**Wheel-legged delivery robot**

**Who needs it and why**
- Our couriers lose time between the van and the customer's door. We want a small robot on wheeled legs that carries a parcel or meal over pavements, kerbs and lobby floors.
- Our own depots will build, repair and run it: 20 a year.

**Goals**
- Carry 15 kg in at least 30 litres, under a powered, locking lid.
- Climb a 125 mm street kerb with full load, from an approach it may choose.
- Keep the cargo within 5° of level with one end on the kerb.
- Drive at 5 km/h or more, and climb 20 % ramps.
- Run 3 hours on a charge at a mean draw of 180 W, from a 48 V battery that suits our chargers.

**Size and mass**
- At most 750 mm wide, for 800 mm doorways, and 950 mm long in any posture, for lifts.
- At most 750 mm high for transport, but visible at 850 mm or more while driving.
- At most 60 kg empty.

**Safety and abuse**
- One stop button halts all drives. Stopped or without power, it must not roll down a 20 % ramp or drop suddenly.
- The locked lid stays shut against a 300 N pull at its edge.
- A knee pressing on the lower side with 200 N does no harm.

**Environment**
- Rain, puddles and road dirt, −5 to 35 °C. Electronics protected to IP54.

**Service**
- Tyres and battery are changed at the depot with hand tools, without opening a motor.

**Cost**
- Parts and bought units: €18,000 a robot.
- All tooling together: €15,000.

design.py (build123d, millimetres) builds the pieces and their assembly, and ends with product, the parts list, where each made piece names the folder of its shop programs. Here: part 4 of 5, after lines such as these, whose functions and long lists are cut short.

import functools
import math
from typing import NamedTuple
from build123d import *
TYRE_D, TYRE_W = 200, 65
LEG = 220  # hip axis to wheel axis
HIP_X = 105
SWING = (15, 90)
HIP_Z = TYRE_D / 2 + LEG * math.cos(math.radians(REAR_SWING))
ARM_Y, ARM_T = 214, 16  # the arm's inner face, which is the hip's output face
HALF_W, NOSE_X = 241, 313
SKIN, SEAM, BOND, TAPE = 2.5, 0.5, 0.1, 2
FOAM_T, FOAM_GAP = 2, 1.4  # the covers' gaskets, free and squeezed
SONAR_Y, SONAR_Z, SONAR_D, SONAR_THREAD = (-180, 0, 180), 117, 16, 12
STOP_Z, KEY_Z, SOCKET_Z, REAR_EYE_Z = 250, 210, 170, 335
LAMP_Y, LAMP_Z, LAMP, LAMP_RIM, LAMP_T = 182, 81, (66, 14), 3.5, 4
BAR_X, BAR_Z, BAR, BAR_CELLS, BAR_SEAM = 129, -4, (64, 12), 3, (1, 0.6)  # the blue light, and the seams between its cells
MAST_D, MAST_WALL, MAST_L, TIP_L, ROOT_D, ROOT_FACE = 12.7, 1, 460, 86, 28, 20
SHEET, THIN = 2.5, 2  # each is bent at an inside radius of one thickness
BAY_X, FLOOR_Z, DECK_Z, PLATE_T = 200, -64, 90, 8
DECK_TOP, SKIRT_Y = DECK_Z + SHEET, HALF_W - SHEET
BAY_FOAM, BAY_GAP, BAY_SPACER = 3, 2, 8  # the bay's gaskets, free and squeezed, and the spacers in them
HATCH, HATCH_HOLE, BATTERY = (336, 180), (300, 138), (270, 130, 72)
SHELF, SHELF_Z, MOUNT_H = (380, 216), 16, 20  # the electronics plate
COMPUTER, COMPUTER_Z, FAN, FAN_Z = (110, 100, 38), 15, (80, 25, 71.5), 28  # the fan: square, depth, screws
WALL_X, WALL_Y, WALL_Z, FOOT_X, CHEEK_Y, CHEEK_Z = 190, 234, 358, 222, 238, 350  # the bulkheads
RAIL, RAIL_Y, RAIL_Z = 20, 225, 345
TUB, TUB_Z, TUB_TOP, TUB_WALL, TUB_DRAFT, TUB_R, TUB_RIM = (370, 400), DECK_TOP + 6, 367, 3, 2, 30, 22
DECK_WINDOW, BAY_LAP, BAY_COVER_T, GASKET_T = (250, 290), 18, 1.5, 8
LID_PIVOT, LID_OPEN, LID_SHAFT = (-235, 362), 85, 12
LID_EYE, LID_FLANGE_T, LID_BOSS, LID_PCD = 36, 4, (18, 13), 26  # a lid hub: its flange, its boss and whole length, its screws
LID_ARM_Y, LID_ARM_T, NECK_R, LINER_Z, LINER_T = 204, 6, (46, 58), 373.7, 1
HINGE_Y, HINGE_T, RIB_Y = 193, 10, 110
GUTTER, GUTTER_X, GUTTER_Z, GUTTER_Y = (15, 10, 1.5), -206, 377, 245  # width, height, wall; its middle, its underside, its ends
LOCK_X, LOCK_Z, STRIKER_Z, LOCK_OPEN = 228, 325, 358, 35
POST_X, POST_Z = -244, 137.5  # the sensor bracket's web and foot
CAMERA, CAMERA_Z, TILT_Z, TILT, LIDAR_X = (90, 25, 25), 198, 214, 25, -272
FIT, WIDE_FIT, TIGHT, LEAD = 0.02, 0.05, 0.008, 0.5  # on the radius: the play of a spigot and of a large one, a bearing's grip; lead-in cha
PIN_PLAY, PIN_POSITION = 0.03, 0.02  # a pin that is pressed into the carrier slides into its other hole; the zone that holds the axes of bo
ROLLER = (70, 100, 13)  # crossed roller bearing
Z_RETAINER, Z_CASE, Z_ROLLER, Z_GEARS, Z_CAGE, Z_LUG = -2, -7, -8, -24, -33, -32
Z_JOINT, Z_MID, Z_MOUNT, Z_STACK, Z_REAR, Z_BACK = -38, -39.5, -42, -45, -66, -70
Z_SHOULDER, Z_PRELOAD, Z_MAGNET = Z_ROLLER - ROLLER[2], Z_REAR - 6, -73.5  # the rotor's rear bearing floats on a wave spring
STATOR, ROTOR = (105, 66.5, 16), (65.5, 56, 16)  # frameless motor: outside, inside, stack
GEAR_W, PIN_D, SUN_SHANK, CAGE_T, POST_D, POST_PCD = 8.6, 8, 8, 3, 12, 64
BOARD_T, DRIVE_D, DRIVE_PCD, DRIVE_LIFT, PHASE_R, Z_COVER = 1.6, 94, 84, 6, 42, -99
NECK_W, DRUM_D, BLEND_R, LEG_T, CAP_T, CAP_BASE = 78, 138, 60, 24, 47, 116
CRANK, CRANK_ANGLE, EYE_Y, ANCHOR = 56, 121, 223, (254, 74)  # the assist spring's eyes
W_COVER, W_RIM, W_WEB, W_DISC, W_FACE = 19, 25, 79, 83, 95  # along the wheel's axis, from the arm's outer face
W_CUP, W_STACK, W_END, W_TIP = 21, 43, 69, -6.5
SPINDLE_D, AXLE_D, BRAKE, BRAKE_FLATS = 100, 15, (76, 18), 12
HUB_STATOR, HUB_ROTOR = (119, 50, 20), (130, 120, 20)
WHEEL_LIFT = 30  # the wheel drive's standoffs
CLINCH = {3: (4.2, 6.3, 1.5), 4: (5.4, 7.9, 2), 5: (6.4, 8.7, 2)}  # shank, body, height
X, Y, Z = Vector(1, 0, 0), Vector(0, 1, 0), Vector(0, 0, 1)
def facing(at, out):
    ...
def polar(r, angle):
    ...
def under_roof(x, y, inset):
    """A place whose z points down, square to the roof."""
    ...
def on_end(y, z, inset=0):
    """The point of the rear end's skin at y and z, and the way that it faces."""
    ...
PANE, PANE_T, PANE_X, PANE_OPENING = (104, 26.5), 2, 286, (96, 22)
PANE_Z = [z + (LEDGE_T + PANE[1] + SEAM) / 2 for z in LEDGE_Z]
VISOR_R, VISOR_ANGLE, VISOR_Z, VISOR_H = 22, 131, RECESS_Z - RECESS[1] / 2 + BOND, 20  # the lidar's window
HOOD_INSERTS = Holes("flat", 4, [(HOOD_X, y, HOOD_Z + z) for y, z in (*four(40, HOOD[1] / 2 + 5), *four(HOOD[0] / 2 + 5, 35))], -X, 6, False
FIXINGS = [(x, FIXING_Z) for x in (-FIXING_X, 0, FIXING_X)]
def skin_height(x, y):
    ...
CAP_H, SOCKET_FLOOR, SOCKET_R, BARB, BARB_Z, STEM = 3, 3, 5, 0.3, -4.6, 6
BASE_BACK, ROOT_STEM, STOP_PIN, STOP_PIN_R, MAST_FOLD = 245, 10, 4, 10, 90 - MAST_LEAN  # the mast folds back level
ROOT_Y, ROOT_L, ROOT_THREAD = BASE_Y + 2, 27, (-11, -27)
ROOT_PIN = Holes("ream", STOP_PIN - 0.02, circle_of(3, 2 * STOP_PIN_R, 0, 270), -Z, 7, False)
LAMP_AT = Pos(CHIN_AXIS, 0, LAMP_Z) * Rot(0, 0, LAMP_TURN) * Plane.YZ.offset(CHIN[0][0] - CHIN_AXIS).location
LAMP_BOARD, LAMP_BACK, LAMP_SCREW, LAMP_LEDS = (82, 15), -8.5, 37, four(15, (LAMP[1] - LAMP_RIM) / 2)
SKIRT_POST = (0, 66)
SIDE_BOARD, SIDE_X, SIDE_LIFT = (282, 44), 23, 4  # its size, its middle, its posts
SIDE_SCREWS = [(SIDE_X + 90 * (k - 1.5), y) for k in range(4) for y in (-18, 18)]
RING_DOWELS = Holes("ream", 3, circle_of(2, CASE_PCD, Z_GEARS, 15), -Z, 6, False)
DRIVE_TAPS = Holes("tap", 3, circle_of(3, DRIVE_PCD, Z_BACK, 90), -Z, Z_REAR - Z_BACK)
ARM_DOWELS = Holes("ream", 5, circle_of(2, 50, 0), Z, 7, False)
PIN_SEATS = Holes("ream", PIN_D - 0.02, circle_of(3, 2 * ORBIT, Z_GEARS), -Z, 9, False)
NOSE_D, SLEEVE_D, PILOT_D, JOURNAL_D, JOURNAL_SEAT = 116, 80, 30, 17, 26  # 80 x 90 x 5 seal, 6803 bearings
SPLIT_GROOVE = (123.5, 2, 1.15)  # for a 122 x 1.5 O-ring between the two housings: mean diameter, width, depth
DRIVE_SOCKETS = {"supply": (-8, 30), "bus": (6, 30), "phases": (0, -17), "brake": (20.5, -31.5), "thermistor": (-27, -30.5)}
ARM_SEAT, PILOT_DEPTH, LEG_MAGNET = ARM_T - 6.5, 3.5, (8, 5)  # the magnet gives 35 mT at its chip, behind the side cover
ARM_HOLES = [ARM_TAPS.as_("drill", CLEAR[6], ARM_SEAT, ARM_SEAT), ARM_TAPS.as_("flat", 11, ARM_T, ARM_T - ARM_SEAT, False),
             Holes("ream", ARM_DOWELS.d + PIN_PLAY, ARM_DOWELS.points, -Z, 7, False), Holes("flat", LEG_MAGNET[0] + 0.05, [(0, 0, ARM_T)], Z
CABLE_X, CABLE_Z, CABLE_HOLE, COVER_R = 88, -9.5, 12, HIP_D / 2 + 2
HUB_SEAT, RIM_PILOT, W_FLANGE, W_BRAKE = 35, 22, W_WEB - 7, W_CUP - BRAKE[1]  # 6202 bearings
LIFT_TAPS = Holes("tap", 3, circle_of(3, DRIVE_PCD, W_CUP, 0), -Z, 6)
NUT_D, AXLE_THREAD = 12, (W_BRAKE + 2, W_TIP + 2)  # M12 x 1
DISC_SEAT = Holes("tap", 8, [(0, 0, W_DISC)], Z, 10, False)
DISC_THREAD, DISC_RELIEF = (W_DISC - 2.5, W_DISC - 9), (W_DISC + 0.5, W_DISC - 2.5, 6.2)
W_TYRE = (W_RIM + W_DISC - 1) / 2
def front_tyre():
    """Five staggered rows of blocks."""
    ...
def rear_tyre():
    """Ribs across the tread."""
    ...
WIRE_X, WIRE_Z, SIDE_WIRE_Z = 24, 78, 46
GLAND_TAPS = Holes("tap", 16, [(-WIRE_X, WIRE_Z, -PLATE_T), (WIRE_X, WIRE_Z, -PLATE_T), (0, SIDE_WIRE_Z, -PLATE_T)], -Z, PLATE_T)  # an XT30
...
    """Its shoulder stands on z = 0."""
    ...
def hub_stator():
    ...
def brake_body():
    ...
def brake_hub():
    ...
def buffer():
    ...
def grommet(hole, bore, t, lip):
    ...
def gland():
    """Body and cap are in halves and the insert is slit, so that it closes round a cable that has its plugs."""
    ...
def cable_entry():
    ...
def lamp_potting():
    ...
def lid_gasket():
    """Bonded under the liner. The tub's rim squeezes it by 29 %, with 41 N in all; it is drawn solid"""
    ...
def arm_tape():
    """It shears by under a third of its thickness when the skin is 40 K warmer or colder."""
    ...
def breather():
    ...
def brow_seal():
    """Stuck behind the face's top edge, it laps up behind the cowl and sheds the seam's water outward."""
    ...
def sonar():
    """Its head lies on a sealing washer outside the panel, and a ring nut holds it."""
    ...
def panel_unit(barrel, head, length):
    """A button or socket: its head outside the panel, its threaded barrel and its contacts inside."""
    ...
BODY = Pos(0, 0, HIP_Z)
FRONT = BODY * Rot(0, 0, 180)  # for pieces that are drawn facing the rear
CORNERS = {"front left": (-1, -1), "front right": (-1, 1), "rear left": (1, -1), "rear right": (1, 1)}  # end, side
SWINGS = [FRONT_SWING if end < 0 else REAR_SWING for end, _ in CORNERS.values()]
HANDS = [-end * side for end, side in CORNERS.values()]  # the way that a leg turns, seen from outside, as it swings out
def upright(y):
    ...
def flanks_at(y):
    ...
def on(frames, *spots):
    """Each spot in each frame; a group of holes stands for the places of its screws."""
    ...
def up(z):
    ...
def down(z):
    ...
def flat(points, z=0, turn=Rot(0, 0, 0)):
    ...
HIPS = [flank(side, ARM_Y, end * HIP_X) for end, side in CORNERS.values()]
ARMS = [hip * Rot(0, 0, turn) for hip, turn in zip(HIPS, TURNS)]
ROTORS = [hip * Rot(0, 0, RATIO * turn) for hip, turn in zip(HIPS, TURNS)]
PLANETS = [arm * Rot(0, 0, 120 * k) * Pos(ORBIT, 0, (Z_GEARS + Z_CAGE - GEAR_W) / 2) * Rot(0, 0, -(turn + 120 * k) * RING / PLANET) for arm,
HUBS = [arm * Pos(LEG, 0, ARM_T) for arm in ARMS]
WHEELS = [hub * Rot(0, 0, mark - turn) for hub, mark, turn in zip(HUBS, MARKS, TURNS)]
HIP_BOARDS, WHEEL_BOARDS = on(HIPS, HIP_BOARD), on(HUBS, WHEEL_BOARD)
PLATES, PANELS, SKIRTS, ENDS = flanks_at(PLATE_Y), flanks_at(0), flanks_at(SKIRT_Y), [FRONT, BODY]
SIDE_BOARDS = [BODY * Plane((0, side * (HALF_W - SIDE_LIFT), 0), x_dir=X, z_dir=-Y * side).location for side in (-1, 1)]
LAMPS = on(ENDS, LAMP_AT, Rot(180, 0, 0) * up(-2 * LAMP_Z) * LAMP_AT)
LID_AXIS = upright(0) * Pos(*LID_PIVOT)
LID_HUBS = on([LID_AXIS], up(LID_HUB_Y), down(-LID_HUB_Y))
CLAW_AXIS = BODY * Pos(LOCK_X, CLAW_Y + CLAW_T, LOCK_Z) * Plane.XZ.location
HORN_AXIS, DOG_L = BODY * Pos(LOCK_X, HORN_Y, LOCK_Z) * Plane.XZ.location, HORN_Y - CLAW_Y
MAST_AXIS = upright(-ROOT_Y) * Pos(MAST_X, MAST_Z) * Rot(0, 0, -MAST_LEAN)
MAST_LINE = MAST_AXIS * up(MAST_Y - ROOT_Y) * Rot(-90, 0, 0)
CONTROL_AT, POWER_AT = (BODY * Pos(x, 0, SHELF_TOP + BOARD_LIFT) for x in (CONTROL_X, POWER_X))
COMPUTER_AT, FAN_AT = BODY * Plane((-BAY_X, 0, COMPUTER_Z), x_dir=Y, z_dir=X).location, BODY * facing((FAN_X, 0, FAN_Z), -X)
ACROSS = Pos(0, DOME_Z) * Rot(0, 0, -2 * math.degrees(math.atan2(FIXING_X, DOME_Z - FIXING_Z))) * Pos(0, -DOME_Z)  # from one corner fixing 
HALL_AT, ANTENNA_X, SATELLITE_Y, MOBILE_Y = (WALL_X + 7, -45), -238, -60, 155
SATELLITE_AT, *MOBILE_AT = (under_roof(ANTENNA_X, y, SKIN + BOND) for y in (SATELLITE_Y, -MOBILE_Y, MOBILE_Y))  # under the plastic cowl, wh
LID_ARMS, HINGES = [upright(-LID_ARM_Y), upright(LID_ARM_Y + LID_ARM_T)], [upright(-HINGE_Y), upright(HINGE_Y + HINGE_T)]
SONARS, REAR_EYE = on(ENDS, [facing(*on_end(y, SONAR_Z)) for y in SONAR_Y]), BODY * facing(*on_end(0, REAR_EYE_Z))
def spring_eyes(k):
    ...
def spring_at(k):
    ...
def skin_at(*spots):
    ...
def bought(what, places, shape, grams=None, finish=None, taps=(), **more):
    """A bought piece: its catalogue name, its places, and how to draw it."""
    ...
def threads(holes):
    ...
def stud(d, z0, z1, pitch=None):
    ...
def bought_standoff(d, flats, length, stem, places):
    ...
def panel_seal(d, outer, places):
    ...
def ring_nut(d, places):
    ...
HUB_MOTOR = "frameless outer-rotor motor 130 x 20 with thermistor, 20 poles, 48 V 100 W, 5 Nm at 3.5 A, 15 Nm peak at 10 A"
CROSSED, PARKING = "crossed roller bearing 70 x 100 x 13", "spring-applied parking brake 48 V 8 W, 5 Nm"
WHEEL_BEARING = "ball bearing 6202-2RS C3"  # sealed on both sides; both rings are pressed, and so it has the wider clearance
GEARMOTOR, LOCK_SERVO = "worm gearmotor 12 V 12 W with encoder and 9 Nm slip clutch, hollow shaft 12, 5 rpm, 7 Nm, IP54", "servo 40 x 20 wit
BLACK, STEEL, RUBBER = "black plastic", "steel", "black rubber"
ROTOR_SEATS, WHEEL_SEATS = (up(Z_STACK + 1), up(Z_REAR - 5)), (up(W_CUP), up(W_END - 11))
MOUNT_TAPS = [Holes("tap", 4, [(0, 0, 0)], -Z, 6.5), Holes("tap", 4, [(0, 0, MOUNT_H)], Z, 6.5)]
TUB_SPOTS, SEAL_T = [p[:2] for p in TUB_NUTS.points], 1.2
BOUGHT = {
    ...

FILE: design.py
    "Output bearing inner": bought(CROSSED, ARMS, lambda: sleeve(84.9, ROLLER[0], Z_SHOULDER, Z_ROLLER), 160, STEEL),
    "Rotor bearing outer": bought("ball bearing 6803 C3", on(HIPS, *ROTOR_SEATS), lambda: sleeve(JOURNAL_SEAT, 20.1, 0, 5, 0.3) + sleeve(21, 18.8, 1.5, 3.5), 5, STEEL),  # its balls are drawn as a rib
    "Rotor bearing inner": bought("ball bearing 6803 C3", on(ROTORS, *ROTOR_SEATS), lambda: sleeve(19.9, JOURNAL_D, 0, 5) - sleeve(21, 18.7, 1.48, 3.52), 3, STEEL),
    "Rotor spring": bought("wave spring for a 6803 bearing, 21.5 x 25.8, 2 free, 25 N at 1", on(HIPS, up(Z_PRELOAD)), lambda: sleeve(25.8, 21.5, 0, 1), 0.4, STEEL),  # a flat ring of its fitted height
    "Planet bearing": bought("drawn cup needle bearing HK0808", on(PLANETS, up(0.3)), lambda: sleeve(12, PIN_D + 0.03, 0, 8, 0.3), 3, STEEL),
    "Planet pin": bought("hardened and ground dowel pin 8 h6 x 20", on(ARMS, PIN_SEATS.places(-8)), lambda: dowel(PIN_D, 20), 7.8, STEEL),
    "Ring dowel": bought("ISO2338 3x12", on(HIPS, RING_DOWELS.places(-5.5)), lambda: dowel(3, 12)),
    "Arm dowel": bought("ISO2338 5x12", on(ARMS, ARM_DOWELS.places(-6)), lambda: dowel(5, 12)),
    "Hip seal": bought("radial lip seal 80 x 90 x 5", HIPS, lambda: lip_seal(SLEEVE_D, 90, Z_CASE, Z_RETAINER), 9, RUBBER, material="rubber NBR"),
    "Hip O-ring": bought("ORING 115x1.5", on(HIPS, up(-35.5)), lambda: o_ring(115, 1.5)),
    "Housing O-ring": bought("ORING 122x1.5", on(HIPS, up(Z_JOINT + SPLIT_GROOVE[2] / 2)), lambda: o_ring(122, 1.5)),
    "Rotor magnet": bought("MAGNET 6x2.5", on(ROTORS, up(Z_MAGNET)), lambda: dowel(6, 2.5)),  # rotor, leg and wheel magnets are magnetised across their diameter
    "Leg magnet": bought("MAGNET 8x5", on(ARMS, up(ARM_T - ARM_HOLES[3].depth)), lambda: turned([(0, 0), (LEG_MAGNET[0] / 2, 0, 0.2), (LEG_MAGNET[0] / 2, LEG_MAGNET[1], 0.2), (0, LEG_MAGNET[1])])),
    "Wheel magnet": bought("MAGNET 6x2.5", on(WHEELS, up(W_TIP)), lambda: dowel(6, 2.5)),
    "Hip standoff": bought_standoff(3, 5, DRIVE_LIFT, 4, on(HIPS, DRIVE_TAPS)),
    "Wheel standoff": bought_standoff(3, 5, WHEEL_LIFT, 5, on(HUBS, LIFT_TAPS)),
    "Plate standoff": bought_standoff(4, 7, SHELF_Z - FLOOR_Z - MOUNT_H, 5, on([BODY], [Pos(x, y, FLOOR_Z + MOUNT_H) for x, y, _ in MOUNT_HOLES.points])),
    "Hub stator": bought(HUB_MOTOR, HUBS, hub_stator, 620, "copper"),
    "Hub rotor": bought(HUB_MOTOR, WHEELS, lambda: sleeve(*HUB_ROTOR[:2], W_STACK, W_STACK + HUB_ROTOR[2], 0.3), 300, STEEL),
    "Wheel bearing outer": bought(WHEEL_BEARING, on(HUBS, *WHEEL_SEATS), lambda: sleeve(HUB_SEAT, 21.6, 0, 11, 0.3) + sleeve(23, 19.4, 3.5, 7.5), 33, STEEL),  # its balls are drawn as a rib
    "Wheel bearing inner": bought(WHEEL_BEARING, on(WHEELS, *WHEEL_SEATS), lambda: sleeve(21.4, AXLE_D, 0, 11) - sleeve(23, 19.3, 3.48, 7.52), 12, STEEL),
    "Wheel seal": bought("radial lip seal 100 x 110 x 5 with dust lip", WHEELS, lambda: lip_seal(SPINDLE_D - 2 * FIT, 110, W_COVER, W_COVER + 5), 11, RUBBER, material="rubber NBR"),
    "Wheel O-ring": bought("ORING 127x1.5", on(WHEELS, up(W_RIM + 3)), lambda: o_ring(127, 1.5)),
    "Brake": bought(PARKING, HUBS, brake_body, 270, "blackened steel"),
    "Brake hub": bought(PARKING, WHEELS, brake_hub, 45, STEEL),
    "Wheel nut": bought("self-locking shaft nut M12 x 1 with nylon insert, A4 stainless", on(WHEELS, down(W_BRAKE + 1)), lambda: nut(NUT_D, 18, 5) + sleeve(17, NUT_D, 5, 7.6), 8, STEEL, [{**stud(NUT_D, 0, 7.6, 1), "male": False}]),
    "Front tyre": bought("airless tyre 200 x 65, block tread", on(WHEELS[:2], up(W_TYRE)), front_tyre, 620, RUBBER, material="rubber NR"),
    "Rear tyre": bought("airless tyre 200 x 65, ribbed tread", on(WHEELS[2:], up(W_TYRE)), rear_tyre, 620, RUBBER, material="rubber NR"),
    "Crank eye": bought("DIN 444 eye bolt M8 x 28", [arm * Rot(0, 0, hand * CRANK_ANGLE) * Pos(CRANK, 0, EYE_Y - ARM_Y) * Rot(0, 90, 0) for arm, hand in zip(ARMS, HANDS)], lambda: eye_bolt(28), 20, STEEL, [stud(8, -12, -28)]),
    "Anchor eye": bought("DIN 444 eye bolt M8 x 28", [Plane(spring_eyes(k)[1], x_dir=Y, z_dir=-Z).location for k in range(4)], lambda: eye_bolt(28), 20, STEEL, [stud(8, -10, -28)]),
    "Anchor nut": bought("ISO4035 M8", on([BODY], [Pos(x, y, z) for z in (DECK_Z - 4, DECK_TOP) for x, y, _ in ANCHOR_HOLES.points]), lambda: nut(8, 13, 4)),
    "Bump stop": bought("polyurethane buffer 16 x 20, 90 Shore A, 250 N/mm, stud M5", on(PLATES, *BUFFER_TAPS), buffer, 8, RUBBER, [stud(5, 0, -8)], material="TPU"),
    "Plate gland": bought("split cable gland M16 x 1.5 for finished cables of 3 to 6, IP66", on(PLATES, GLAND_TAPS), gland, 7, BLACK, [stud(GLAND_TAPS.d, 0, -8)]),
    "Leg grommet": bought("slit sealing grommet 12 x 4.5, wall 2.5", [arm * facing((CABLE_X, hand * NECK_W / 2, CABLE_Z), Y * hand) for arm, hand in zip(ARMS, HANDS)], lambda: grommet(CABLE_HOLE, 4.5, SKIN, 0.8), 0.8, RUBBER, material="rubber EPDM"),
    "Side grommet": bought("slit sealing grommet 10 x 3.5, wall 1.5", on(SIDE_BOARDS, Pos(*SIDE_SOCKET, HUMP[1])), lambda: grommet(HUMP_HOLE, 3.5, 1.5, 0.8), 0.4, RUBBER, material="rubber EPDM"),
    "Cable entry": bought("slit cable entry 36 for three 2.5 and three 3.5 cables, IP66, wall 2.5", [frame * Plane((TRAY_X, side * y, TRUNK_Z), x_dir=Y, z_dir=X).location for frame, y in zip(ENDS, TRUNK_Y.values()) for side in (-1, 1)],
                          cable_entry, 12, RUBBER, material="rubber EPDM"),
    "Trunk grommet": bought("grommet 36 x 31, wall 2.5", on([BODY], DECK_TRUNKS), lambda: grommet(TRUNK_D, 31, SHEET, 2), 4, RUBBER, material="rubber EPDM"),
    "Battery grommet": bought("grommet 24 x 19, wall 2", on([BODY], BATTERY_HOLE), lambda: grommet(BATTERY_HOLE.d, 19, THIN, 0.8), 2, RUBBER, material="rubber EPDM"),
    "Rubber mount": bought("vibration mount 15 x 20, M4 female", on([BODY], [Pos(x, y, FLOOR_Z) for x, y, _ in MOUNT_HOLES.points]), lambda: block((15, 15, MOUNT_H), *MOUNT_TAPS, r=7), 9, RUBBER, MOUNT_TAPS),
    "Tray nut": bought("CLINCH M4", on([BODY], HATCH_NUTS, FLANGE_NUTS), lambda: clinch(4)),
    "Deck nut": bought("CLINCH M4", on([BODY], WALL_NUTS, BAY_NUTS, TUB_NUTS, FOOT_NUTS), lambda: clinch(4)),
    "Tab nut": bought("CLINCH M4", on([BODY], *TAB_NUTS), lambda: clinch(4)),
    "Skirt nut": bought("CLINCH M4", on(SKIRTS, flat(FIXINGS, 0, Rot(180, 0, 0))), lambda: clinch(4)),
    "Bulkhead nut": bought("CLINCH M4", on([FRONT], RIB_NUTS), lambda: clinch(4)),
    "Mast bracket nut": bought("CLINCH M5", on([FRONT], MAST_NUT), lambda: clinch(5)),
    "Mast base nut": bought("CLINCH M5", on([BODY], ANGLE_NUTS), lambda: clinch(5)),
    "Lock nut": bought("CLINCH M4", on([BODY], LOCK_NUTS), lambda: clinch(4)),
    "Lock post nut": bought("CLINCH M4", on([BODY], LOCK_POST_NUTS), lambda: clinch(4)),
    "Board post": bought("STANDOFF M3x8", on([BODY], [Pos(*p) for p in BOARD_POSTS.points]), lambda: sleeve(CLINCH[3][0], 3, 0, THIN + BOARD_LIFT)),
    "Side board post": bought("STANDOFF M3x4", on(SIDE_BOARDS, flat(SIDE_SCREWS, -SIDE_LIFT)), lambda: sleeve(CLINCH[3][0], 3, 0, SIDE_LIFT)),
    "Lamp potting": bought("polyurethane potting compound", LAMPS, lamp_potting, 4, BLACK),
    "Chin insert": bought("INSERT M4x6", on([BODY], CHIN_SCREWS.places(-SHEET)), lambda: sleeve(5, 4, -6, 0)),
    "Strip insert": bought("INSERT M4x6", on(ENDS, *[holes.places(-THIN) for holes in STRIP_SCREWS]), lambda: sleeve(5, 4, -6, 0)),
    "Battery": bought("lithium-ion battery pack in a hard case, 13S5P 48 V 700 Wh, with protection board, fuse and thermistor", [BODY * up(HATCH_Z)], lambda: block(BATTERY, BATTERY_TAPS), 3700, "#20508c plastic", [BATTERY_TAPS]),
    "Computer": bought("conduction-cooled computer 12 V 30 W with cold plate and LTE radio", [COMPUTER_AT], computer, 480, "black aluminium", [COMPUTER_TAPS]),
    "Contactor": bought("contactor 48 V 100 A, coil 12 V 3 W", [BODY * Pos(*CONTACTOR_AT, SHELF_TOP)], lambda: block((40, 50, 46), CONTACTOR_TAPS), 220, BLACK, [CONTACTOR_TAPS]),
    "Fan": bought("fan 80 x 25 with finger guards, 12 V 2 W, IP68", [FAN_AT], fan, 90, BLACK),
    "Fan insert": bought("INSERT M4x6", on([BODY], FAN_INSERTS), lambda: sleeve(5, 4, -6, 0)),
    "Fan grommet": bought("slit sealing grommet 10 x 2.5, wall 2.5", on([BODY], FAN_LEAD_HOLE), lambda: grommet(FAN_LEAD_HOLE.d, 2.5, SHEET, 0.8), 0.6, RUBBER, material="rubber EPDM"),
    "Breather": bought("screw-in membrane vent M12 x 1.5 with its seal, IP68", on([BODY], BAY_VENT, HOOD_VENT), breather, 2, BLACK, [stud(BREATHER_D, 0, -10, 1.5)]),
    "Breather nut": bought("polyamide lock nut M12 x 1.5", on([BODY], BAY_VENT.reversed(), HOOD_VENT.reversed()), lambda: nut(BREATHER_D, 17, 5), 1, BLACK, [{**stud(BREATHER_D, 0, 5, 1.5), "male": False}]),
    "Braking resistor": bought("braking resistor 10 ohm 50 W with 120 C thermal cut-out, aluminium case", [BODY * Pos(*CLAMP_AT, SHELF_TOP)], lambda: block(CLAMP, CLAMP_TAPS), 45, "brass", [CLAMP_TAPS]),
    "Depth camera": bought("stereo depth camera 90 x 25, USB 5 V 2 W", on([BODY], LEVEL_CAMERA, KERB_CAMERA), depth_camera, 72, BLACK, [CAMERA_TAPS]),
    "Lidar": bought("2D lidar 40 x 40, 5 V 1 W", [BODY * Pos(LIDAR_X, 0, POST_Z + THIN)], lidar, 45, BLACK, [LIDAR_TAPS]),
    "Sensor bracket nut": bought("CLINCH M3", on([BODY], BRACKET_NUTS), lambda: clinch(3)),
    "Hood insert": bought("INSERT M3x4", on([FRONT], HOOD_INSERTS), lambda: sleeve(4, 3, -4, 0)),
    "Camera grommet": bought("slit sealing grommet 14 x 3.5, wall 2", on([BODY], CAMERA_LEAD_HOLES), lambda: grommet(CAMERA_LEAD_HOLES.d, 3.5, THIN, 0.8), 1, RUBBER, material="rubber EPDM"),
    "Lidar grommet": bought("slit sealing grommet 10 x 2.5, wall 2", on([BODY], LIDAR_LEAD_HOLE), lambda: grommet(LIDAR_LEAD_HOLE.d, 2.5, THIN, 0.8), 0.6, RUBBER, material="rubber EPDM"),
    "Brow seal": bought("self-adhesive EPDM strip 14 x 2", [FRONT], brow_seal, 16, RUBBER, material="rubber EPDM"),
    "Ultrasonic sensor": bought("sealed ultrasonic sensor M12 with 16 mm head, 5 V 0.1 W", on(SONARS, up(SEAL_T)), sonar, 9, "dark grey plastic", [stud(SONAR_THREAD, 0, -18, 1)]),
    "Sensor seal": panel_seal(SONAR_THREAD, SONAR_D, SONARS),
    "Sensor nut": ring_nut(SONAR_THREAD, SONARS),
    "Rear camera": bought("sealed camera M12 with 16 mm head, USB 5 V 1 W", [REAR_EYE * up(SEAL_T)], sonar, 12, BLACK, [stud(SONAR_THREAD, 0, -18, 1)]),
    "Rear camera seal": panel_seal(SONAR_THREAD, SONAR_D, [REAR_EYE]),
    "Rear camera nut": ring_nut(SONAR_THREAD, [REAR_EYE]),
    "Stop button": bought("emergency stop button 22 mm, two NC contacts 60 V 3 A", on([BODY], skin_at((0, STOP_Z))[0] * up(SEAL_T)), lambda: panel_unit(22, (32, 16), 40), 35, "#c0281e plastic", [stud(22, 0, -14, 1)]),
    "Stop button seal": panel_seal(22, 30, on([BODY], skin_at((0, STOP_Z)))),
    "Stop button nut": ring_nut(22, on([BODY], skin_at((0, STOP_Z)))),
    "Key switch": bought("sealed key switch 19 mm, 60 V 4 A", on([BODY], skin_at((0, KEY_Z))[0] * up(SEAL_T)), lambda: panel_unit(19, (24, 4), 30), 30, STEEL, [stud(19, 0, -14, 1)]),
    "Key switch seal": panel_seal(19, 24, on([BODY], skin_at((0, KEY_Z)))),
    "Key switch nut": ring_nut(19, on([BODY], skin_at((0, KEY_Z)))),
    "Charge socket": bought("sealed charge socket 20 mm with cap, 55 V 5 A", on([BODY], skin_at((0, SOCKET_Z))[0] * up(SEAL_T)), lambda: panel_unit(20, (26, 6), 24), 18, BLACK, [stud(20, 0, -14, 1)]),
    "Charge socket seal": panel_seal(20, 26, on([BODY], skin_at((0, SOCKET_Z)))),
    "Charge socket nut": ring_nut(20, on([BODY], skin_at((0, SOCKET_Z)))),
    "Speaker": bought("speaker 66 mm with amplifier, 5 V 3 W", [BODY * Plane((WALL_X, *SPEAKER_AT), x_dir=Y, z_dir=X).location], lambda: block((SPEAKER[0], SPEAKER[0], SPEAKER[1]), SPEAKER_TAPS, r=30), 70, BLACK, [SPEAKER_TAPS]),
    "Satellite antenna": bought("GNSS receiver with patch antenna, 5 V 0.2 W", [BODY * SATELLITE_AT], lambda: block((28, 28, 10)), 18, BLACK),
    "Mobile antenna": bought("adhesive LTE antenna 70 x 20 with coaxial lead", on([BODY], MOBILE_AT), lambda: block((20, 70, 3)), 6, BLACK),
    "Lid switch": bought("Hall switch 5 V, sourcing output", [BODY * Pos(*HALL_AT, WALL_Z - 14)], lambda: block((14, 18, 22), r=1), 4, BLACK),
    "Lid magnet": bought("MAGNET 10x3", [BODY * Pos(*HALL_AT, LINER_Z - LINER_T - 3)], lambda: turned([(0, 0), (5, 0, 0.2), (5, 3, 0.2), (0, 3)])),
    "Lid gasket": bought("self-adhesive hollow EPDM seal 8 x 8, 3 N per 100 mm", [BODY * up(LINER_Z - LINER_T - GASKET_T - TUB_TOP)], lid_gasket, 35, RUBBER, material="rubber EPDM"),
    "Arm tape": bought("acrylic foam tape 6 x 2", LID_ARMS, arm_tape, 4, "grey foam", material="foam"),
    "Liner tape": bought("acrylic foam tape 9 x 2", [BODY * under_roof(tip + (web - tip) * 0.4, 0, SKIN) for web, tip in FLANGE_X], lambda: block((9, 2 * LINER_Y, TAPE), r=1), 5, "grey foam", material="foam"),
    "Lid motor": bought(GEARMOTOR, [BODY], gearmotor, 360, "zinc steel", [GEARBOX_TAPS]),
    "Lid motor output": bought(GEARMOTOR, [LID_AXIS], gearmotor_output, 45, STEEL),
    "Lid pin": bought("ISO2338 4x22", on([LID_AXIS], LID_PIN.places(-17)), lambda: dowel(4, 22)),
    "Lid hub pin": bought("ISO2338 4x18", on([LID_AXIS], LID_END_PINS.places(-(LID_SHAFT + LID_BOSS[0]) / 2)), lambda: dowel(4, LID_BOSS[0])),
    "Lid bush": bought("flanged polymer bush 12 x 14 x 10", on([LID_AXIS], up(HINGE_Y), down(-HINGE_Y)), lambda: turned([(6.03, 0), (7, 0, 0.3), (7, HINGE_T), (10, HINGE_T), (10, HINGE_T + 0.9), (6.03, HINGE_T + 0.9)]), 1, "cream plastic"),
    "Gasket spacer": bought("aluminium spacer 8 x 4.3 x 2", on([BODY], FLANGE_NUTS.reversed(), BAY_NUTS.reversed()), lambda: sleeve(BAY_SPACER, 4.3, 0, BAY_GAP), 0.2, "aluminium"),
    "Tub washer": bought("captive large washer M4", on([BODY], flat(TUB_SPOTS, TUB_Z + TUB_WALL)), lambda: sleeve(12, 4.3, 0, 1), 1, STEEL),
    "Tub spacer": bought("nylon shoulder spacer 15 x 4.5 x 6, shank 7 x 3", on([BODY], flat(TUB_SPOTS, TUB_Z)), lambda: sleeve(15, 4.5, DECK_TOP - TUB_Z, 0) + sleeve(7, 4.5, 0, TUB_WALL), 1, "white plastic"),
    "Lock servo": bought(LOCK_SERVO, [BODY], servo, 50, BLACK),
    "Lock servo output": bought(LOCK_SERVO, [HORN_AXIS], servo_output, 3, "brass", [SPLINE_TAP]),
    "Servo horn": bought("aluminium arm for a 25-tooth servo spline, M3 hole at 20", [HORN_AXIS], servo_horn, 2, "aluminium", [HORN_TAP]),
    "Horn pin": bought("brass spacer 6 x 3.2 x 10", on([HORN_AXIS], HORN_TAP), lambda: sleeve(DOG_D, 3.2, 0, DOG_L, 0.3), 1.7, "brass"),
    "Horn pin nut": bought("ISO4032 M3", on([HORN_AXIS], HORN_TAP.reversed()), lambda: nut(3, 5.5, 2.4)),
    "Claw pivot": bought("stainless low-head shoulder screw 8 x 6, M6", on([BODY], PIVOT_HOLE), shoulder_screw, 7, STEEL, [stud(PIVOT[2], -2, -PIVOT[3])]),
    "Claw pivot nut": bought("ISO4032 M6", on([BODY], PIVOT_HOLE.reversed()), lambda: nut(6, 10, 5.2)),
    "Claw bush": bought("flanged polymer bush 8 x 10 x 5.5", [CLAW_AXIS * up(CLAW_T)], lambda: sleeve(CLAW_BUSH[0], PIVOT[0] + FIT, 1 - CLAW_BUSH[1], 1, 0.3) + sleeve(15, PIVOT[0] + FIT, 0, 1), 0.4, "cream plastic"),
    "Mast pin": bought("ISO 8734 hardened dowel pin 4 x 12", on([MAST_AXIS], ROOT_PIN.places(-ROOT_PIN.depth)), lambda: dowel(STOP_PIN, 12), 1.2, STEEL),
    "Mast washer": bought("NYLON M10", [MAST_AXIS * up(BASE_BACK - ROOT_Y - 2)], lambda: sleeve(20, 10.5, 0, 2)),
    "Mast wave washer": bought("DIN137 M10", [MAST_AXIS * up(BASE_BACK - ROOT_Y - 2.5)], lambda: sleeve(20, 10.5, 0, 0.5)),  # 2 free; the nut sets the friction
    "Mast nut": bought("ISO7040 M10", [MAST_AXIS * down(BASE_BACK - ROOT_Y - 2.5)], lambda: nut(10, 16, 8.4) + sleeve(15, 10, 8.4, 11.4)),
}

SILVER, GLOSS, SATIN, ANODISED = "#a9abad paint", "#050506 paint", "#141517 paint", "#1b1c1e anodised"
AL, AL_SHEET, AL_HARD, GEAR_STEEL, ALLOY = "aluminium 6061-T6", "aluminium 5052-H32", "aluminium 7075-T6", "case-hardening steel 16MnCr5", "alloy steel 42CrMo4"

# name: (folder, material, finish, places)
MADE = {
    "Tray": ("tray", AL_SHEET, SATIN, [BODY]),
    "Tray gasket": ("tray_gasket", "foam", "black foam", on(ENDS, up(TRAY_TOP))),
    "Heat sink": ("heat_sink", "aluminium 6063-T6", ANODISED, [BODY]),
    "Fan duct": ("fan_duct", "PA12", BLACK, [BODY]),
    "Hip plate": ("hip_plate", AL, ANODISED, PLATES),
    "Stop block": ("stop_block", AL, ANODISED, PLATES),
    "Skirt post": ("skirt_post", AL, "aluminium", on(PLATES, Pos(*SKIRT_POST))),
    "Hatch": ("hatch", AL_SHEET, SATIN, [BODY]),
    "Hatch gasket": ("hatch_gasket", "foam", "black foam", [BODY * up(HATCH_Z)]),
    "Electronics plate": ("electronics_plate", AL_SHEET, "aluminium", [BODY]),

    "Control board": ("control_board", "FR4", "green", [CONTROL_AT]),
    "Power board": ("power_board", "FR4", "green", [POWER_AT]),
    "Deck": ("deck", AL_SHEET, SATIN, [BODY]),
    "Gear housing": ("gear_housing", AL, ANODISED, HIPS),
    "Motor housing": ("motor_housing", AL, ANODISED, HIPS),
    "Mid wall": ("mid_wall", AL, "aluminium", HIPS),
    "Bearing retainer": ("bearing_retainer", AL, ANODISED, HIPS),
    "Ring gear": ("ring_gear", ALLOY, STEEL, HIPS),
    "Seal sleeve": ("seal_sleeve", "stainless steel 304", "stainless steel", ARMS),
    "Carrier": ("carrier", AL_HARD, "aluminium", ARMS),
    "Carrier plate": ("carrier_plate", AL_HARD, "aluminium", ARMS),
    "Planet": ("planet", GEAR_STEEL, STEEL, PLANETS),
    "Sun": ("sun", GEAR_STEEL, STEEL, ROTORS),
    "Rotor shaft": ("rotor_shaft", AL_HARD, "aluminium", ROTORS),
    "Hip drive board": ("drive_board", "FR4", "green", HIP_BOARDS),
    "Wheel drive board": ("drive_board", "FR4", "green", WHEEL_BOARDS),
    "Drive cover": ("drive_cover", "PA12", BLACK, HIP_BOARDS),
    "Leg arm": ("leg_arm", AL, ANODISED, ARMS),
    "Leg cover A": ("leg_cover_a", "PA12", SATIN, ARMS[1:3]),
    "Leg cover B": ("leg_cover_b", "PA12", SATIN, ARMS[::3]),
    "Leg gasket": ("leg_gasket", "foam", "black foam", on(ARMS, up(-FOAM_GAP))),
    "Front spring": ("front_spring", "spring steel", "zinc steel", [spring_at(k) for k in (0, 1)]),
    "Rear spring": ("rear_spring", "spring steel", "zinc steel", [spring_at(k) for k in (2, 3)]),
    "Spindle": ("spindle", AL, ANODISED, HUBS),
    "Seal track": ("seal_track", "stainless steel 420", "stainless steel", HUBS),
    "Wheel shaft": ("wheel_shaft", "stainless steel 303", "stainless steel", WHEELS),
    "Bearing spacer": ("bearing_spacer", "free-cutting steel 11SMnPb30", STEEL, WHEELS),
    "Rim": ("rim", AL, ANODISED, WHEELS),
    "Motor cover": ("motor_cover", AL, "aluminium", WHEELS),
    "Tyre ring": ("tyre_ring", AL, "aluminium", WHEELS),
    "Wheel disc": ("wheel_disc", AL, "aluminium", WHEELS),
    "Chin A": ("chin_a", "PA12", GLOSS, ENDS),
    "Chin B": ("chin_b", "PA12", GLOSS, ENDS),
    "Head lamp ring": ("lamp_ring", "acrylic", "#9fd4e6 plastic", on(LAMPS[:2], up(-LAMP_T))),
    "Tail lamp ring": ("lamp_ring", "acrylic", "#c0281e plastic", on(LAMPS[2:], up(-LAMP_T))),
    "Lamp board": ("lamp_board", "FR4", "white", on(LAMPS, up(LAMP_BACK - BOARD_T))),
    "Skirt": ("skirt", AL_SHEET, SATIN, [upright(-SKIRT_Y), upright(HALF_W)]),
    "Sill lens": ("sill_lens", "acrylic", "#3aa0f0 plastic", [upright(-SKIRT_Y) * Pos(BAR_X, BAR_Z), upright(SKIRT_Y) * Pos(BAR_X, BAR_Z) * down(0)]),
    "Sill": ("sill", AL, "aluminium", flanks_at(HALF_W)),
    "Side board": ("side_board", "FR4", "black", SIDE_BOARDS),
    "Side gasket": ("side_gasket", "foam", "black foam", on(SIDE_BOARDS, up(SHEET - SIDE_LIFT))),
    "Side cover": ("side_cover", "PA12", BLACK, SIDE_BOARDS),
    "Bulkhead": ("bulkhead", AL_SHEET, "aluminium", ENDS),
    "Rail": ("rail", "aluminium 6063-T6", "aluminium", [BODY * Pos(0, side * RAIL_Y, RAIL_Z) for side in (-1, 1)]),
    "Sensor bracket": ("sensor_bracket", AL_SHEET, ANODISED, [BODY]),
    "Sensor plate": ("sensor_plate", AL_SHEET, ANODISED, [BODY]),
    "Sensor gasket": ("sensor_gasket", "foam", "black foam", [BODY]),
    "Lock bracket": ("lock_bracket", AL_SHEET, "aluminium", [BODY]),
    "Lock post": ("lock_post", AL_SHEET, "aluminium", [BODY]),
    "Claw": ("claw", "stainless steel 304", "stainless steel", [CLAW_AXIS]),
    "Striker": ("striker", "stainless steel 304", "stainless steel", [BODY]),
    "Hinge bracket": ("hinge_bracket", AL, "aluminium", HINGES),
    "Lid shaft": ("lid_shaft", AL_HARD, "aluminium", [LID_AXIS]),
    "Lid hub": ("lid_hub", AL, "aluminium", LID_HUBS),
    "Lid arm": ("lid_arm", AL, "aluminium", LID_ARMS),
    "Lid beam": ("lid_beam", AL, "aluminium", [BODY]),
    "Lid liner": ("lid_liner", AL_SHEET, "aluminium", [BODY]),
    "Lid rib": ("lid_rib", "ABS", BLACK, [upright(y + LID_RIB_T / 2) for y in LID_RIB_Y]),
    "Lid skin": ("lid_skin", "ABS", SILVER, [BODY]),
    "Cargo tub": ("cargo_tub", "HDPE", "grey plastic", [BODY]),
    "Bay cover": ("bay_cover", AL_SHEET, "aluminium", [BODY]),
    "Bay gasket": ("bay_gasket", "foam", "black foam", [BODY * up(DECK_TOP + BAY_GAP - BAY_FOAM)]),
    "Tub pad": ("tub_pad", "foam", "black foam", [BODY * Pos(x, 0, BAY_COVER_TOP) for x in TUB_PAD_X]),
    "Cowl": ("cowl", "ABS", SILVER, [BODY]),
    "Cowl rib": ("cowl_rib", "PA12", BLACK, [upright(-RIB_Y), upright(RIB_Y)]),
    "Gutter": ("gutter", "ABS", BLACK, [BODY * Pos(GUTTER_X, 0, GUTTER_Z) * Rot(0, 0, 90)]),
    "Face": ("face_panel", "PC", "#050506 plastic", [FRONT]),
    "Rear panel": ("rear_panel", "PC", "#050506 plastic", [BODY]),
    "Sensor bezel": ("sensor_bezel", "PA12", SATIN, [FRONT]),
    "Camera pane": ("camera_pane", "acrylic", "clear", [FRONT * Plane((PANE_X + BOND, 0, z), x_dir=Y, z_dir=X).location for z in PANE_Z]),
    "Lidar window": ("lidar_window", "acrylic", "#101012 plastic", [FRONT * Pos(-LIDAR_X, 0, VISOR_Z) * Rot(0, 0, -VISOR_ANGLE / 2)]),  # black, and clear to infrared
    "Corner strip A": ("corner_strip_a", "PA12", "#3a3d42 paint", ENDS),
    "Corner strip B": ("corner_strip_b", "PA12", "#3a3d42 paint", ENDS),
    "Left panel": ("left_panel", "ABS", SILVER, PANELS[:1]),
    "Right panel": ("right_panel", "ABS", SILVER, PANELS[1:]),
    "Panel hook": ("panel_hook", "PA12", BLACK, PANELS),
    "Middle socket": ("middle_socket", "PA12", BLACK, PANELS),
    "Corner socket": ("corner_socket", "PA12", BLACK, on(PANELS, Pos(), ACROSS)),
    "Fixing cap": ("fixing_cap", "PA12", SILVER, on(PANELS, [Pos(x, y, skin_height(x, y) - CAP_H - 1) for x, y in FIXINGS])),
    "Mast bezel": ("mast_bezel", "PA12", "#c4c6c8 paint", PANELS[:1]),
    "Mast bracket": ("mast_bracket", AL, ANODISED, [BODY]),
    "Mast base": ("mast_base", AL, ANODISED, PANELS[:1]),
    "Mast root": ("mast_root", AL, "aluminium", [MAST_AXIS]),
    "Mast tube": ("mast_tube", AL, ANODISED, [MAST_LINE]),
    "Mast tip": ("mast_tip", "PA12", "#d0182c paint", [MAST_LINE * up(MAST_L - TIP_L)]),
}
MADE_THREADS = {"Wheel shaft": {"threads": threads(DISC_SEAT)}, "Wheel disc": {"threads": [stud(DISC_SEAT.d, *DISC_THREAD)]}}
PLACES = {**{name: entry[3] for name, entry in MADE.items()}, **{name: entry[1] for name, entry in BOUGHT.items()}}


def copies(name, shape=None):
    shape = shape or BOUGHT[name][2]()
    return [place * shape for place in PLACES[name]]


def every(*names):
    return [f"{name}-{n + 1}" for name in names for n in range(len(PLACES[name]))]


def share(k, parts, *names):
    """The k-th of so many equal shares of each piece's copies: a corner's, a side's or an end's."""
    return [copy for name in names for copy in every(name)[k * len(PLACES[name]) // parts:(k + 1) * len(PLACES[name]) // parts]]


def place_of(copy):
    name, _, number = copy.rpartition("-")
    return PLACES[name][int(number) - 1]


def put(some, way, travel=60):
    return {"put": [some] if isinstance(some, str) else list(some), "from": list(Vector(way)), "travel": travel}


def drive_in(some, travel=30, sense=1):
    """Steps for screws, pins and inserts: each comes in along its own axis."""
    ways = {}
    for copy in some:
        ways.setdefault(tuple(round(sense * v, 4) + 0 for v in place_of(copy).z_axis.direction), []).append(copy)
    return [put(alike, way, travel) for way, alike in ways.items()]


def group(name, first, *steps):
    return {"group": name, "steps": [{"put": [first] if isinstance(first, str) else first}, *[s for step in steps for s in (step if isinstance(step, list) else [step])]]}


def tyre_of(k):
    return every("Front tyre", "Rear tyre")[k]


def cover_of(k):
    return ("Leg cover B-1", "Leg cover A-1", "Leg cover A-2", "Leg cover B-2")[k]


def spring_of(k):
    return every("Front spring", "Rear spring")[k]


def hip_steps(k, name):
    of, out = lambda *names: share(k, 4, *names), HIPS[k].z_axis.direction
    rings = list(zip(of("Rotor bearing outer"), of("Rotor bearing inner")))
    planets = [group(f"{name} planet {n + 1}", planet, put(needles, out, 15)) for n, (planet, needles) in enumerate(zip(of("Planet"), of("Planet bearing")))]
    return [
        group(f"{name} carrier", of("Carrier"), drive_in(of("Planet pin")), drive_in(of("Arm dowel")), planets, *[put("@" + p["group"], -out, 30) for p in planets], put(of("Carrier plate"), -out, 20), drive_in(of("Carrier screw"))),
        group(f"{name} retainer", of("Bearing retainer"), put(of("Hip seal"), out, 15)),
        group(f"{name} mid wall", of("Mid wall"), put(of("Hip O-ring"), out, 15)),
        group(f"{name} rotor", of("Rotor shaft"), put(of("Sun"), out, 30), drive_in(of("Sun set screw")), put(of("Hip rotor"), out, 50), put(rings[0], out, 30), put(rings[1], -out, 15), put(of("Rotor magnet"), -out, 10)),
        group(f"{name} motor", of("Motor housing"), put(of("Rotor spring"), out, 45), put(of("Hip stator"), out, 40)),
        group(f"{name} hip", of("Gear housing"), put(of("Output bearing outer", "Output bearing inner"), out, 25), drive_in(of("Ring dowel")), put(f"@{name} carrier", -out), put(of("Ring gear"), -out, 25),
              put(of("Seal sleeve"), out, 25), put(f"@{name} retainer", out, 25), drive_in(of("Retainer screw")), put(f"@{name} mid wall", -out, 20), drive_in(of("Ring screw"), 35),
              put(f"@{name} rotor", -out, 40), put(of("Housing O-ring"), -out, 50), put(f"@{name} motor", -out, 50), drive_in(of("Keeper screw"), 45), drive_in(of("Hip standoff")), put(of("Hip drive board"), -out, 20),
              put(of("Drive cover"), -out, 35), drive_in(of("Drive cover screw"), 35)),
        put(f"@{name} hip", out, 130), *drive_in(of("Hip screw"))]


def leg_steps(k, name):
    of, out = lambda *names: share(k, 4, *names), HIPS[k].z_axis.direction
    rings = list(zip(of("Wheel bearing outer"), of("Wheel bearing inner")))
    return [
        group(f"{name} motor cover", of("Motor cover"), put(of("Wheel seal"), -out, 15), put(of("Wheel O-ring"), out, 15)),
        group(f"{name} rim", of("Rim"), put(of("Wheel shaft"), -out, 70), drive_in(of("Rim screw")), put(of("Hub rotor"), -out, 80)),
        group(f"{name} hub motor", of("Spindle"), put(of("Seal track"), out), put(rings[0], -out, 45), put(of("Bearing spacer"), out, 45), put(rings[1], out, 20), put(f"@{name} motor cover", out, 70),
              put(of("Hub stator"), out, 40), drive_in(of("Stator screw"), 40), put(f"@{name} rim", out, 90), drive_in(of("Motor cover screw"), 40), put(of("Brake", "Brake hub"), -out, 40), drive_in(of("Brake screw"), 40), drive_in(of("Wheel nut"), 20), put(of("Wheel magnet"), -out, 10),
              drive_in(of("Wheel standoff"), 40), put(of("Wheel drive board"), -out, 20), drive_in(of("Wheel board screw"))),
        group(f"{name} cover", cover_of(k), drive_in(of("Leg grommet"), 12), put(of("Leg gasket"), out, 10)),
        group(f"{name} leg", of("Leg arm"), drive_in(of("Crank eye")), put(of("Leg magnet"), out, 10), put(f"@{name} hub motor", out, 50), drive_in(of("Hub screw")), put(f"@{name} cover", -out, 30), drive_in(of("Leg cover screw"))),
        put(f"@{name} leg", out, 110), *drive_in(of("Arm screw")), put(spring_of(k), out, 40)]


def tyre_steps(k):
    """A tyre is fitted and changed from outside, with the motor shut."""
    of, out = lambda *names: share(k, 4, *names), HIPS[k].z_axis.direction
    return [put(tyre_of(k), out, 80), put(of("Tyre ring"), out, 20), *drive_in(of("Disc screw")), put(of("Wheel disc"), out, 25)]


def plate_steps(k, name):
    of, out = lambda *names: share(k, 2, *names), PLATES[k].z_axis.direction
    return [
        group(f"{name} plate", of("Hip plate"), put(of("Skirt post"), out, 20), drive_in(of("Post screw")), drive_in(of("Plate gland"), 20)),
        put(f"@{name} plate", Z, 170)]


def stop_steps(k, name):
    of = lambda *names: share(k, 2, *names)
    return [group(f"{name} stop", of("Stop block"), drive_in(of("Bump stop"), 20)), put(f"@{name} stop", PLATES[k].z_axis.direction), *drive_in(of("Stop block screw"), 50)]


def skirt_steps(k, name):
    of, out = lambda *names: share(k, 2, *names), PLATES[k].z_axis.direction
    return [
        group(f"{name} skirt", of("Skirt"), drive_in(of("Skirt nut"), 10), put(of("Side board post"), out, 15), put(of("Sill lens"), out, 10), put(of("Sill"), out, 20), drive_in(of("Sill screw")),
              put(of("Side board", "Side gasket"), -out, 20), group(f"{name} side cover", of("Side cover"), drive_in(of("Side grommet"), 10)), put(f"@{name} side cover", -out, 20), drive_in(of("Side board screw"))),
        put(f"@{name} skirt", out, 100), *drive_in(of("Skirt screw", "Skirt post screw"))]


def chin_steps(n):
    """n counts the lamps: the two in front, then the two behind."""
    chin, out = f"Chin {'AB'[n % 2]}-{n // 2 + 1}", LAMPS[n].z_axis.direction
    return [
        group(f"chin {n + 1}", chin, drive_in(inserts_of(n), 15), put(every("Head lamp ring", "Tail lamp ring")[n], out, 15), put(f"Lamp board-{n + 1}", -out, 12), drive_in(share(n, 4, "Lamp screw"), 12),
              {"put": [f"Lamp potting-{n + 1}"], "in_place": "poured"}),
        put(f"@chin {n + 1}", X * (1 if n > 1 else -1), 130)]


def inserts_of(n):
    return share((0, 1, 3, 2)[n], 4, "Chin insert")


def end_steps(k, name, skin, *more):
    """The bulkhead is the jig: the strips are screwed to it, and the skin is bonded on over their collars. After that they come off together."""
    of, out = lambda *names: share(k, 2, *names), X * (2 * k - 1)
    strips = [group(f"{name} strip {hand}", f"Corner strip {hand}-{k + 1}", drive_in(share(2 * k + (hand == "A"), 4, "Strip insert"), 15)) for hand in "AB"]
    return [*strips, *[put("@" + s["group"], out, 100) for s in strips], *drive_in(of("Strip screw")),
            group(name, skin, drive_in(of("Sensor seal")), drive_in(of("Ultrasonic sensor"), 30), drive_in(of("Sensor nut"), 30), *more), put("@" + name, out, 130)]


def panel_steps(k, name, *more):
    """Hook and sockets are set on the frame, and the panel is bonded on over the sockets' spigots. After that it lifts off with them."""
    of, out, panel = lambda *names: share(k, 2, *names), PLATES[k].z_axis.direction, name.capitalize() + "-1"
    return [{"put": of("Panel hook"), "path": [[0, 0, 7], list(out * 60)]}, put(of("Middle socket", "Corner socket"), out, 20), *drive_in(of("Panel screw"), 35),
            *([group(name, panel, *more), put("@" + name, out, 120)] if more else [put(panel, out, 120)]), put(of("Fixing cap"), out, 20)]


def hinge(name, on_body, moves, frame, sense=1, **more):
    return {"name": name, "type": "hinge", "on": on_body, "moves": moves, "at": list(frame.position), "axis": list(frame.z_axis.direction * sense), **more}


def true_position(*groups):
    """Pin holes that are spotted, drilled and reamed in one set-up, and gauged on every piece."""
    return {"features": [{"at": list(Vector(p) - holes.out * holes.depth / 2), "d": holes.d, "size": "H7", "position": PIN_POSITION} for holes in groups for p in holes.points]}


def pairs(how, *names):
    """Joins between the copies of two pieces, in order: each copy of the first goes with its share of the second's."""
    return [[copy, every(b)[n * len(PLACES[b]) // len(PLACES[a])], how] for a, b in names for n, copy in enumerate(every(a))]


# ================================================================ harness
LANE_Z, WRAP_R, LEG_CABLE = 73, NOSE_D / 2 + 3.5, 4.5
LOOP_Y, LOOP_Z = {-1: 196, 1: 204}, (60, 10)  # the planes of the front and rear wheel cables' loops; a loop's middle at each end of the swing


def spot(frame, *point):
    return (frame * Pos(*point)).position


def route(d, corners, body="body", frame=BODY):
    """Waypoints of a cable that runs from corner to corner, and turns at each on a radius of 3.6 diameters."""
    corners, radius = [spot(frame, *corner) for corner in corners], 3.6 * d
    ways = [(b - a).normalized() for a, b in zip(corners, corners[1:])]
    points = [(corners[0], ways[0])]
    for corner, before, after in zip(corners[1:], ways, ways[1:]):
        half = math.radians(before.get_angle(after)) / 2
        middle = [(corner + (after - before).normalized() * radius * (1 / math.cos(half) - 1), (before + after).normalized())]
        points += [(corner - before * radius * math.tan(half), before), *middle * (half > 0.4), (corner + after * radius * math.tan(half), after)][:1 if half < 0.05 else 3]
    return [[body, list(point), list(way)] for point, way in [*points, (corners[-1], ways[-1])]]


def cable(d, *routes, finish="black rubber"):
    return {"d": d, "finish": finish, "through": [point for part in routes for point in part]}


def lead(d, *corners, **more):
    return cable(d, route(d, corners), **more)


def plug(middle, socket, z=LANE_Z):
    """The last two corners of a cable that drops into a socket of the control or the power board."""
    x, y = middle + socket[0], socket[1]
    return [(x, y, z), (x, y, SHELF_TOP + BOARD_LIFT + BOARD_T)]


def control(name, z=LANE_Z):
    return plug(CONTROL_X, CONTROL_SOCKETS[name], z)


def power(name, z=LANE_Z):
    return plug(POWER_X, POWER_SOCKETS[name], z)


def inlet(end, side, way, top=None):
    """Down through the deck from `top`, and in through a way of a sealed entry; what runs down a cable drips off in the chin."""
    across, rise, _ = ENTRY_WAYS[way]
    x, y, z = end * (TRUNK_X - rise), side * (TRUNK_Y[end] + across), TRUNK_Z + rise
    return [*[(x, y, top)] * bool(top), (x, y, z), (end * (BAY_X - 16), y, z)]


def socket_on_computer(name, room=58):
    """The last two corners of a cable to the computer, with straight room for its plug."""
    return [(COMPUTER[2] - BAY_X + x, *PORTS[name]) for x in (room, 0)]


def to_computer(side, way, top, name, room=58):
    """Through a way of a front entry, past the computer, and back to its socket."""
    corner, socket = socket_on_computer(name, room)
    return [*inlet(-1, side, way, top), (corner[0], side * (TRUNK_Y[-1] - 10), corner[2]), corner, socket]


def out_of_hood(start, hole, x):
    """From a sensor's side through its grommet in the sensor plate, and outward behind it."""
    _, y, z = hole
    return [start, (start[0], y, z), (x, y, z), (x, math.copysign(TRUNK_Y[-1] - 16, y), z)]


def phase_leads(board, z, d, body):
    """From a stator's coils, through the drive board's notch, to its plug."""
    top = BOARD_T + 3
    return [cable(d, route(d, [(x, -PHASE_R, z), (x, -PHASE_R, top), (x, DRIVE_SOCKETS["phases"][1], top)], body, board), finish=f"{colour} plastic") for x, colour in ((-d, "yellow"), (0, "green"), (d, "blue"))]


def thermistor_lead(board, z, body):
    """From a stator's coils, beside its phase leads, to its socket."""
    x, y = DRIVE_SOCKETS["thermistor"]
    return cable(1.2, route(1.2, [(-4.3, -PHASE_R, z), (-4.3, -PHASE_R, 14), (x, y, 14), (x, y, BOARD_T)], body, board), finish="white plastic")


def hip_cable(k):
    end, side = list(CORNERS.values())[k]
    start = spot(BODY.inverse() * HIP_BOARDS[k], *DRIVE_SOCKETS["supply"], BOARD_T)
    x = start.X if end > 0 else -48  # the front ones pass under the computer's cables
    return lead(5, start, *[(start.X, side * 98, start.Z)] * (end < 0), (x, side * 98, start.Z), (x, side * 98, 68), *plug(POWER_X, DRIVE_OUTLETS[k], 68))


def wheel_cable(k, name):
    """Drag-chain cable. It leaves a gland by the other hip, and rolls in a loop of 7.5 diameters or more; then it runs over its own hip's nose and along the shin."""
    (end, side), hand, leg = CORNERS[name], HANDS[k], f"{name} leg"
    span, x, y, lane = HIP_X + WIRE_X, -end * WIRE_X, side * LOOP_Y[end], WIRE_Z + 3 * end
    middle = LOOP_Z[0] + (LOOP_Z[1] - LOOP_Z[0]) * (SWINGS[k] - SWING[0]) / (SWING[1] - SWING[0])
    loop = (span**2 + middle**2 - WRAP_R**2) / (2 * (span + WRAP_R))
    lift = math.degrees(math.atan2(middle, span - loop))

    def bow(body, u, z, r, a0, a1, steps):
        angles, sense = [a0 + (a1 - a0) * n / steps for n in range(steps + 1)], math.copysign(1, a1 - a0)
        return [[body, [end * (u + polar(r, a)[0]), y, HIP_Z + z + polar(r, a)[1]], [end * polar(sense, a + 90)[0], 0, polar(sense, a + 90)[1]]] for a in angles]

    z, (sy, sx) = LOOP_Y[end] - ARM_Y, DRIVE_SOCKETS["supply"]
    return cable(
        LEG_CABLE,
        route(LEG_CABLE, [*plug(POWER_X, DRIVE_OUTLETS[4 + k], lane)[::-1], (x, side * 108, lane), (x, side * 134, WIRE_Z), (x, y, WIRE_Z), (x, y, LOOP_Z[0])]),
        bow("body", loop - WIRE_X, middle, loop, 180, 360 - lift, 6),
        bow(leg, HIP_X, 0, WRAP_R, 170 - lift, SWINGS[k] + 10, 3),
        route(LEG_CABLE, [(0, hand * WRAP_R, z), (CABLE_X, hand * WRAP_R, CABLE_Z), (CABLE_X, hand * 18, CABLE_Z), (LEG - 52, 0, CABLE_Z - 4), (LEG - 15, sy, -30), (LEG + sx, sy, -30), (LEG + sx, sy, ARM_T + W_CUP - WHEEL_LIFT - BOARD_T)], leg, ARMS[k]))


def side_cable(side, hand):
    """Out of the side cover's hump, up behind the legs' tails, and in through a gland."""
    y = side * (ARM_Y - 0.5)
    return lead(3.5, (0, side * (HALF_W - SIDE_LIFT - BOARD_T), 0), (0, y, 0), (0, y, SIDE_WIRE_Z), (0, side * 125, SIDE_WIRE_Z), *control(f"{hand} side", SIDE_WIRE_Z))


def brake_lead(k, name):
    x, y = DRIVE_SOCKETS["brake"]
    return cable(1.6, route(1.6, [(3.6, -34, W_CUP - WHEEL_LIFT - W_BRAKE), (3.6, -34, 14), (x, y, 14), (x, y, BOARD_T)], f"{name} leg", WHEEL_BOARDS[k]), finish="red plastic")


def end_leads(end, name):
    """The three ultrasonic sensors and the two lamps at one end."""
    def back(y):
        at, out = on_end(y, SONAR_Z)
        return [(end * p.X, p.Y, p.Z) for p in (at - out * (18 - SEAL_T), at - out * (38 if y else 34))]

    def lamp(side):
        at, out = LAMP_AT.position, LAMP_AT.z_axis.direction
        return [(end * p.X, side * p.Y, p.Z) for p in (at + out * (LAMP_BACK - BOARD_T), at - out * 33)]

    sides, z = ((-1, "left"), (1, "right")), TRUNK_Z + ENTRY_WAYS["upper outer"][1]
    return [
        lead(2.5, *back(0), *inlet(end, end, "upper inner", SONAR_Z), *[(125, 28, z)] * (end > 0), *control(f"{name} sonar", z)),
        *[lead(2.5, *back(side * SONAR_Y[2]), *inlet(end, side, "upper outer", SONAR_Z), (end * 160, side * (TRUNK_Y[end] + 4), 84), *control(f"{name} {hand} sonar", 84)) for side, hand in sides],
        *[lead(2.5, *lamp(side), (end * 256, side * 140, 68), *inlet(end, side, "bottom"), (end * 66, side * (TRUNK_Y[end] - 12), 42), *control(f"{name} {hand} lamp", 50)) for side, hand in sides]]


def battery_lead(pole, colour):
    """Its loop lets the battery down through the hatch, where it is unplugged."""
    (x, y, _), (sx, sy), aside = BATTERY_HOLE.points[0], POWER_SOCKETS["battery"], 2.3 * pole
    return lead(4.5, (BATTERY[0] / 2, aside - 20, -46), (x + aside, aside - 20, -46), (x + aside, 45, -46), (x + aside, 45, -10), (x + aside, y, -10), (x + aside, y, 78 + aside),
                *plug(POWER_X, (sx, sy + 3.6 * pole), 78 + aside), finish=f"{colour} plastic")


def harness():
    contactor, spot_on = CONTACTOR_AT[0] - 20, lambda z, depth: tuple(on_end(0, z, depth)[0])
    hip_coils, hub_coils = Z_BACK - DRIVE_LIFT - (Z_STACK - STATOR[2] - 4.5), W_CUP - WHEEL_LIFT - (W_STACK - 5)  # in their drive boards' frames
    fan_x, (_, fan_y, fan_z) = FAN_X - 6, FAN_LEAD_HOLE.points[0]
    high, low = (TRUNK_Z + ENTRY_WAYS[way][1] for way in ("top", "lower inner"))

    def from_cowl(at, edge, depth):
        start = spot(at, edge, 0, depth)
        return [start, (start.X - 14, start.Y, start.Z - 1), (start.X - 14, start.Y, 290)]

    return [
        battery_lead(-1, "black"), battery_lead(1, "red"),
        *[lead(4.5, (contactor, y, 60), (POWER_X + POWER_SOCKETS["contactor"][0], y, 60), (POWER_X + POWER_SOCKETS["contactor"][0], y, power("contactor")[1][2]), finish="red plastic") for y in (-20.5, -13.5)],
        lead(2.5, (contactor, POWER_SOCKETS["coil"][1], 50), *power("coil", 50)),
        lead(3.5, (CLAMP_AT[0] + CLAMP[0] / 2, CLAMP_AT[1], 30), (-66, CLAMP_AT[1], 30), (-66, CLAMP_AT[1], 58), *power("resistor", 58)),
        lead(4, *power("link", 56)[::-1], (24, -52, 56), *control("link", 56)),
        lead(3.5, *socket_on_computer("supply", 85)[::-1], *power("computer", 44)),
        lead(3, socket_on_computer("serial")[1], *control("computer", PORTS["serial"][1])),
        lead(2.5, (fan_x, -FAN[0] / 2, fan_z), (fan_x, fan_y, fan_z), (-150, fan_y, fan_z), *control("fan", fan_z)),
        *[hip_cable(k) for k, _ in LEGS], *[wheel_cable(k, name) for k, name in LEGS], *[brake_lead(k, name) for k, name in LEGS],
        *[wire for k, _ in LEGS for wire in phase_leads(HIP_BOARDS[k], hip_coils, 2.2, "body")],
        *[wire for k, name in LEGS for wire in phase_leads(WHEEL_BOARDS[k], hub_coils, 1.6, f"{name} leg")],
        *[thermistor_lead(HIP_BOARDS[k], hip_coils, "body") for k, _ in LEGS], *[thermistor_lead(WHEEL_BOARDS[k], hub_coils, f"{name} leg") for k, name in LEGS],
        side_cable(-1, "left"), side_cable(1, "right"), *end_leads(-1, "front"), *end_leads(1, "rear"),
        lead(3.5, *out_of_hood((POST_X - 14, CAMERA[0] / 2, CAMERA_Z), CAMERA_LEAD_HOLES.points[0], -225), *to_computer(1, "lower inner", 155, "level camera")),
        lead(3.5, *out_of_hood(tuple(KERB_PLUG), CAMERA_LEAD_HOLES.points[1], -225), *to_computer(-1, "lower inner", 165, "kerb camera")),
        lead(2.5, *out_of_hood((LIDAR_X + 10, 20, POST_Z + 12), LIDAR_LEAD_HOLE.points[0], -228), *to_computer(1, "upper inner", 120, "lidar")),
        lead(3.5, *from_cowl(SATELLITE_AT, 14, 5), *to_computer(-1, "top", 250, "satellite")),
        *[lead(3.5, *from_cowl(at, 10, 2), *to_computer(2 * k - 1, "lower outer", 200, f"{hand} antenna", 70), finish="black plastic") for (k, hand), at in zip(SIDES, MOBILE_AT)],
        lead(3.5, (-WALL_X - 24, 0, LID_PIVOT[1] - 107), (-WALL_X - 24, 0, 230), *inlet(-1, 1, "top", 170), *control("front lid motor", high)),
        lead(3.5, spot_on(REAR_EYE_Z, 18 - SEAL_T), spot_on(REAR_EYE_Z, 38), *inlet(1, -1, "lower inner", 270), (130, -30, low), (60, -30, low), (-20, -26, low), *socket_on_computer("rear camera", 90)),
        lead(3.5, spot_on(STOP_Z, 40 - SEAL_T), spot_on(STOP_Z, 62), *inlet(1, 1, "top", 190), (130, 32, high), *power("stop button", high)),
        lead(3.5, spot_on(KEY_Z, 30 - SEAL_T), spot_on(KEY_Z, 50), *inlet(1, 1, "lower outer", 150), *power("key", low)),
        lead(3.5, spot_on(SOCKET_Z, 24 - SEAL_T), spot_on(SOCKET_Z, 52), *inlet(1, 1, "lower inner", 130), *power("charge", low)),
        lead(3.5, (WALL_X + SPEAKER[1], *SPEAKER_AT), (232, *SPEAKER_AT), *inlet(1, -1, "top", 160), (120, -26, high), *control("rear speaker", high)),
        lead(2.5, (HALL_AT[0] + 7, HALL_AT[1], 352), (236, HALL_AT[1], 352), *inlet(1, -1, "upper inner", 300), (150, -28, LANE_Z), *control("rear lid switch", LANE_Z)),
        lead(3.5, (LOCK_X - 6, 42, SERVO_Z - SERVO[2] / 2), (LOCK_X - 6, 42, 270), (210, -20, 200), *inlet(1, -1, "lower outer", 165), (130, -33, 56), (90, -30, 56), *control("rear servo", 56)),
    ]


def rolled(distance):
    return {"roll": distance, **{f"{name} wheel": math.degrees(2 * distance / TYRE_D) for name in list(CORNERS)[:2]}}


def standing(swing):
    """All four legs at one angle: every wheel keeps its load, and the box stays level as it sinks or rises."""
    return {f"{name} hip": swing - drawn for name, drawn in zip(CORNERS, SWINGS)}
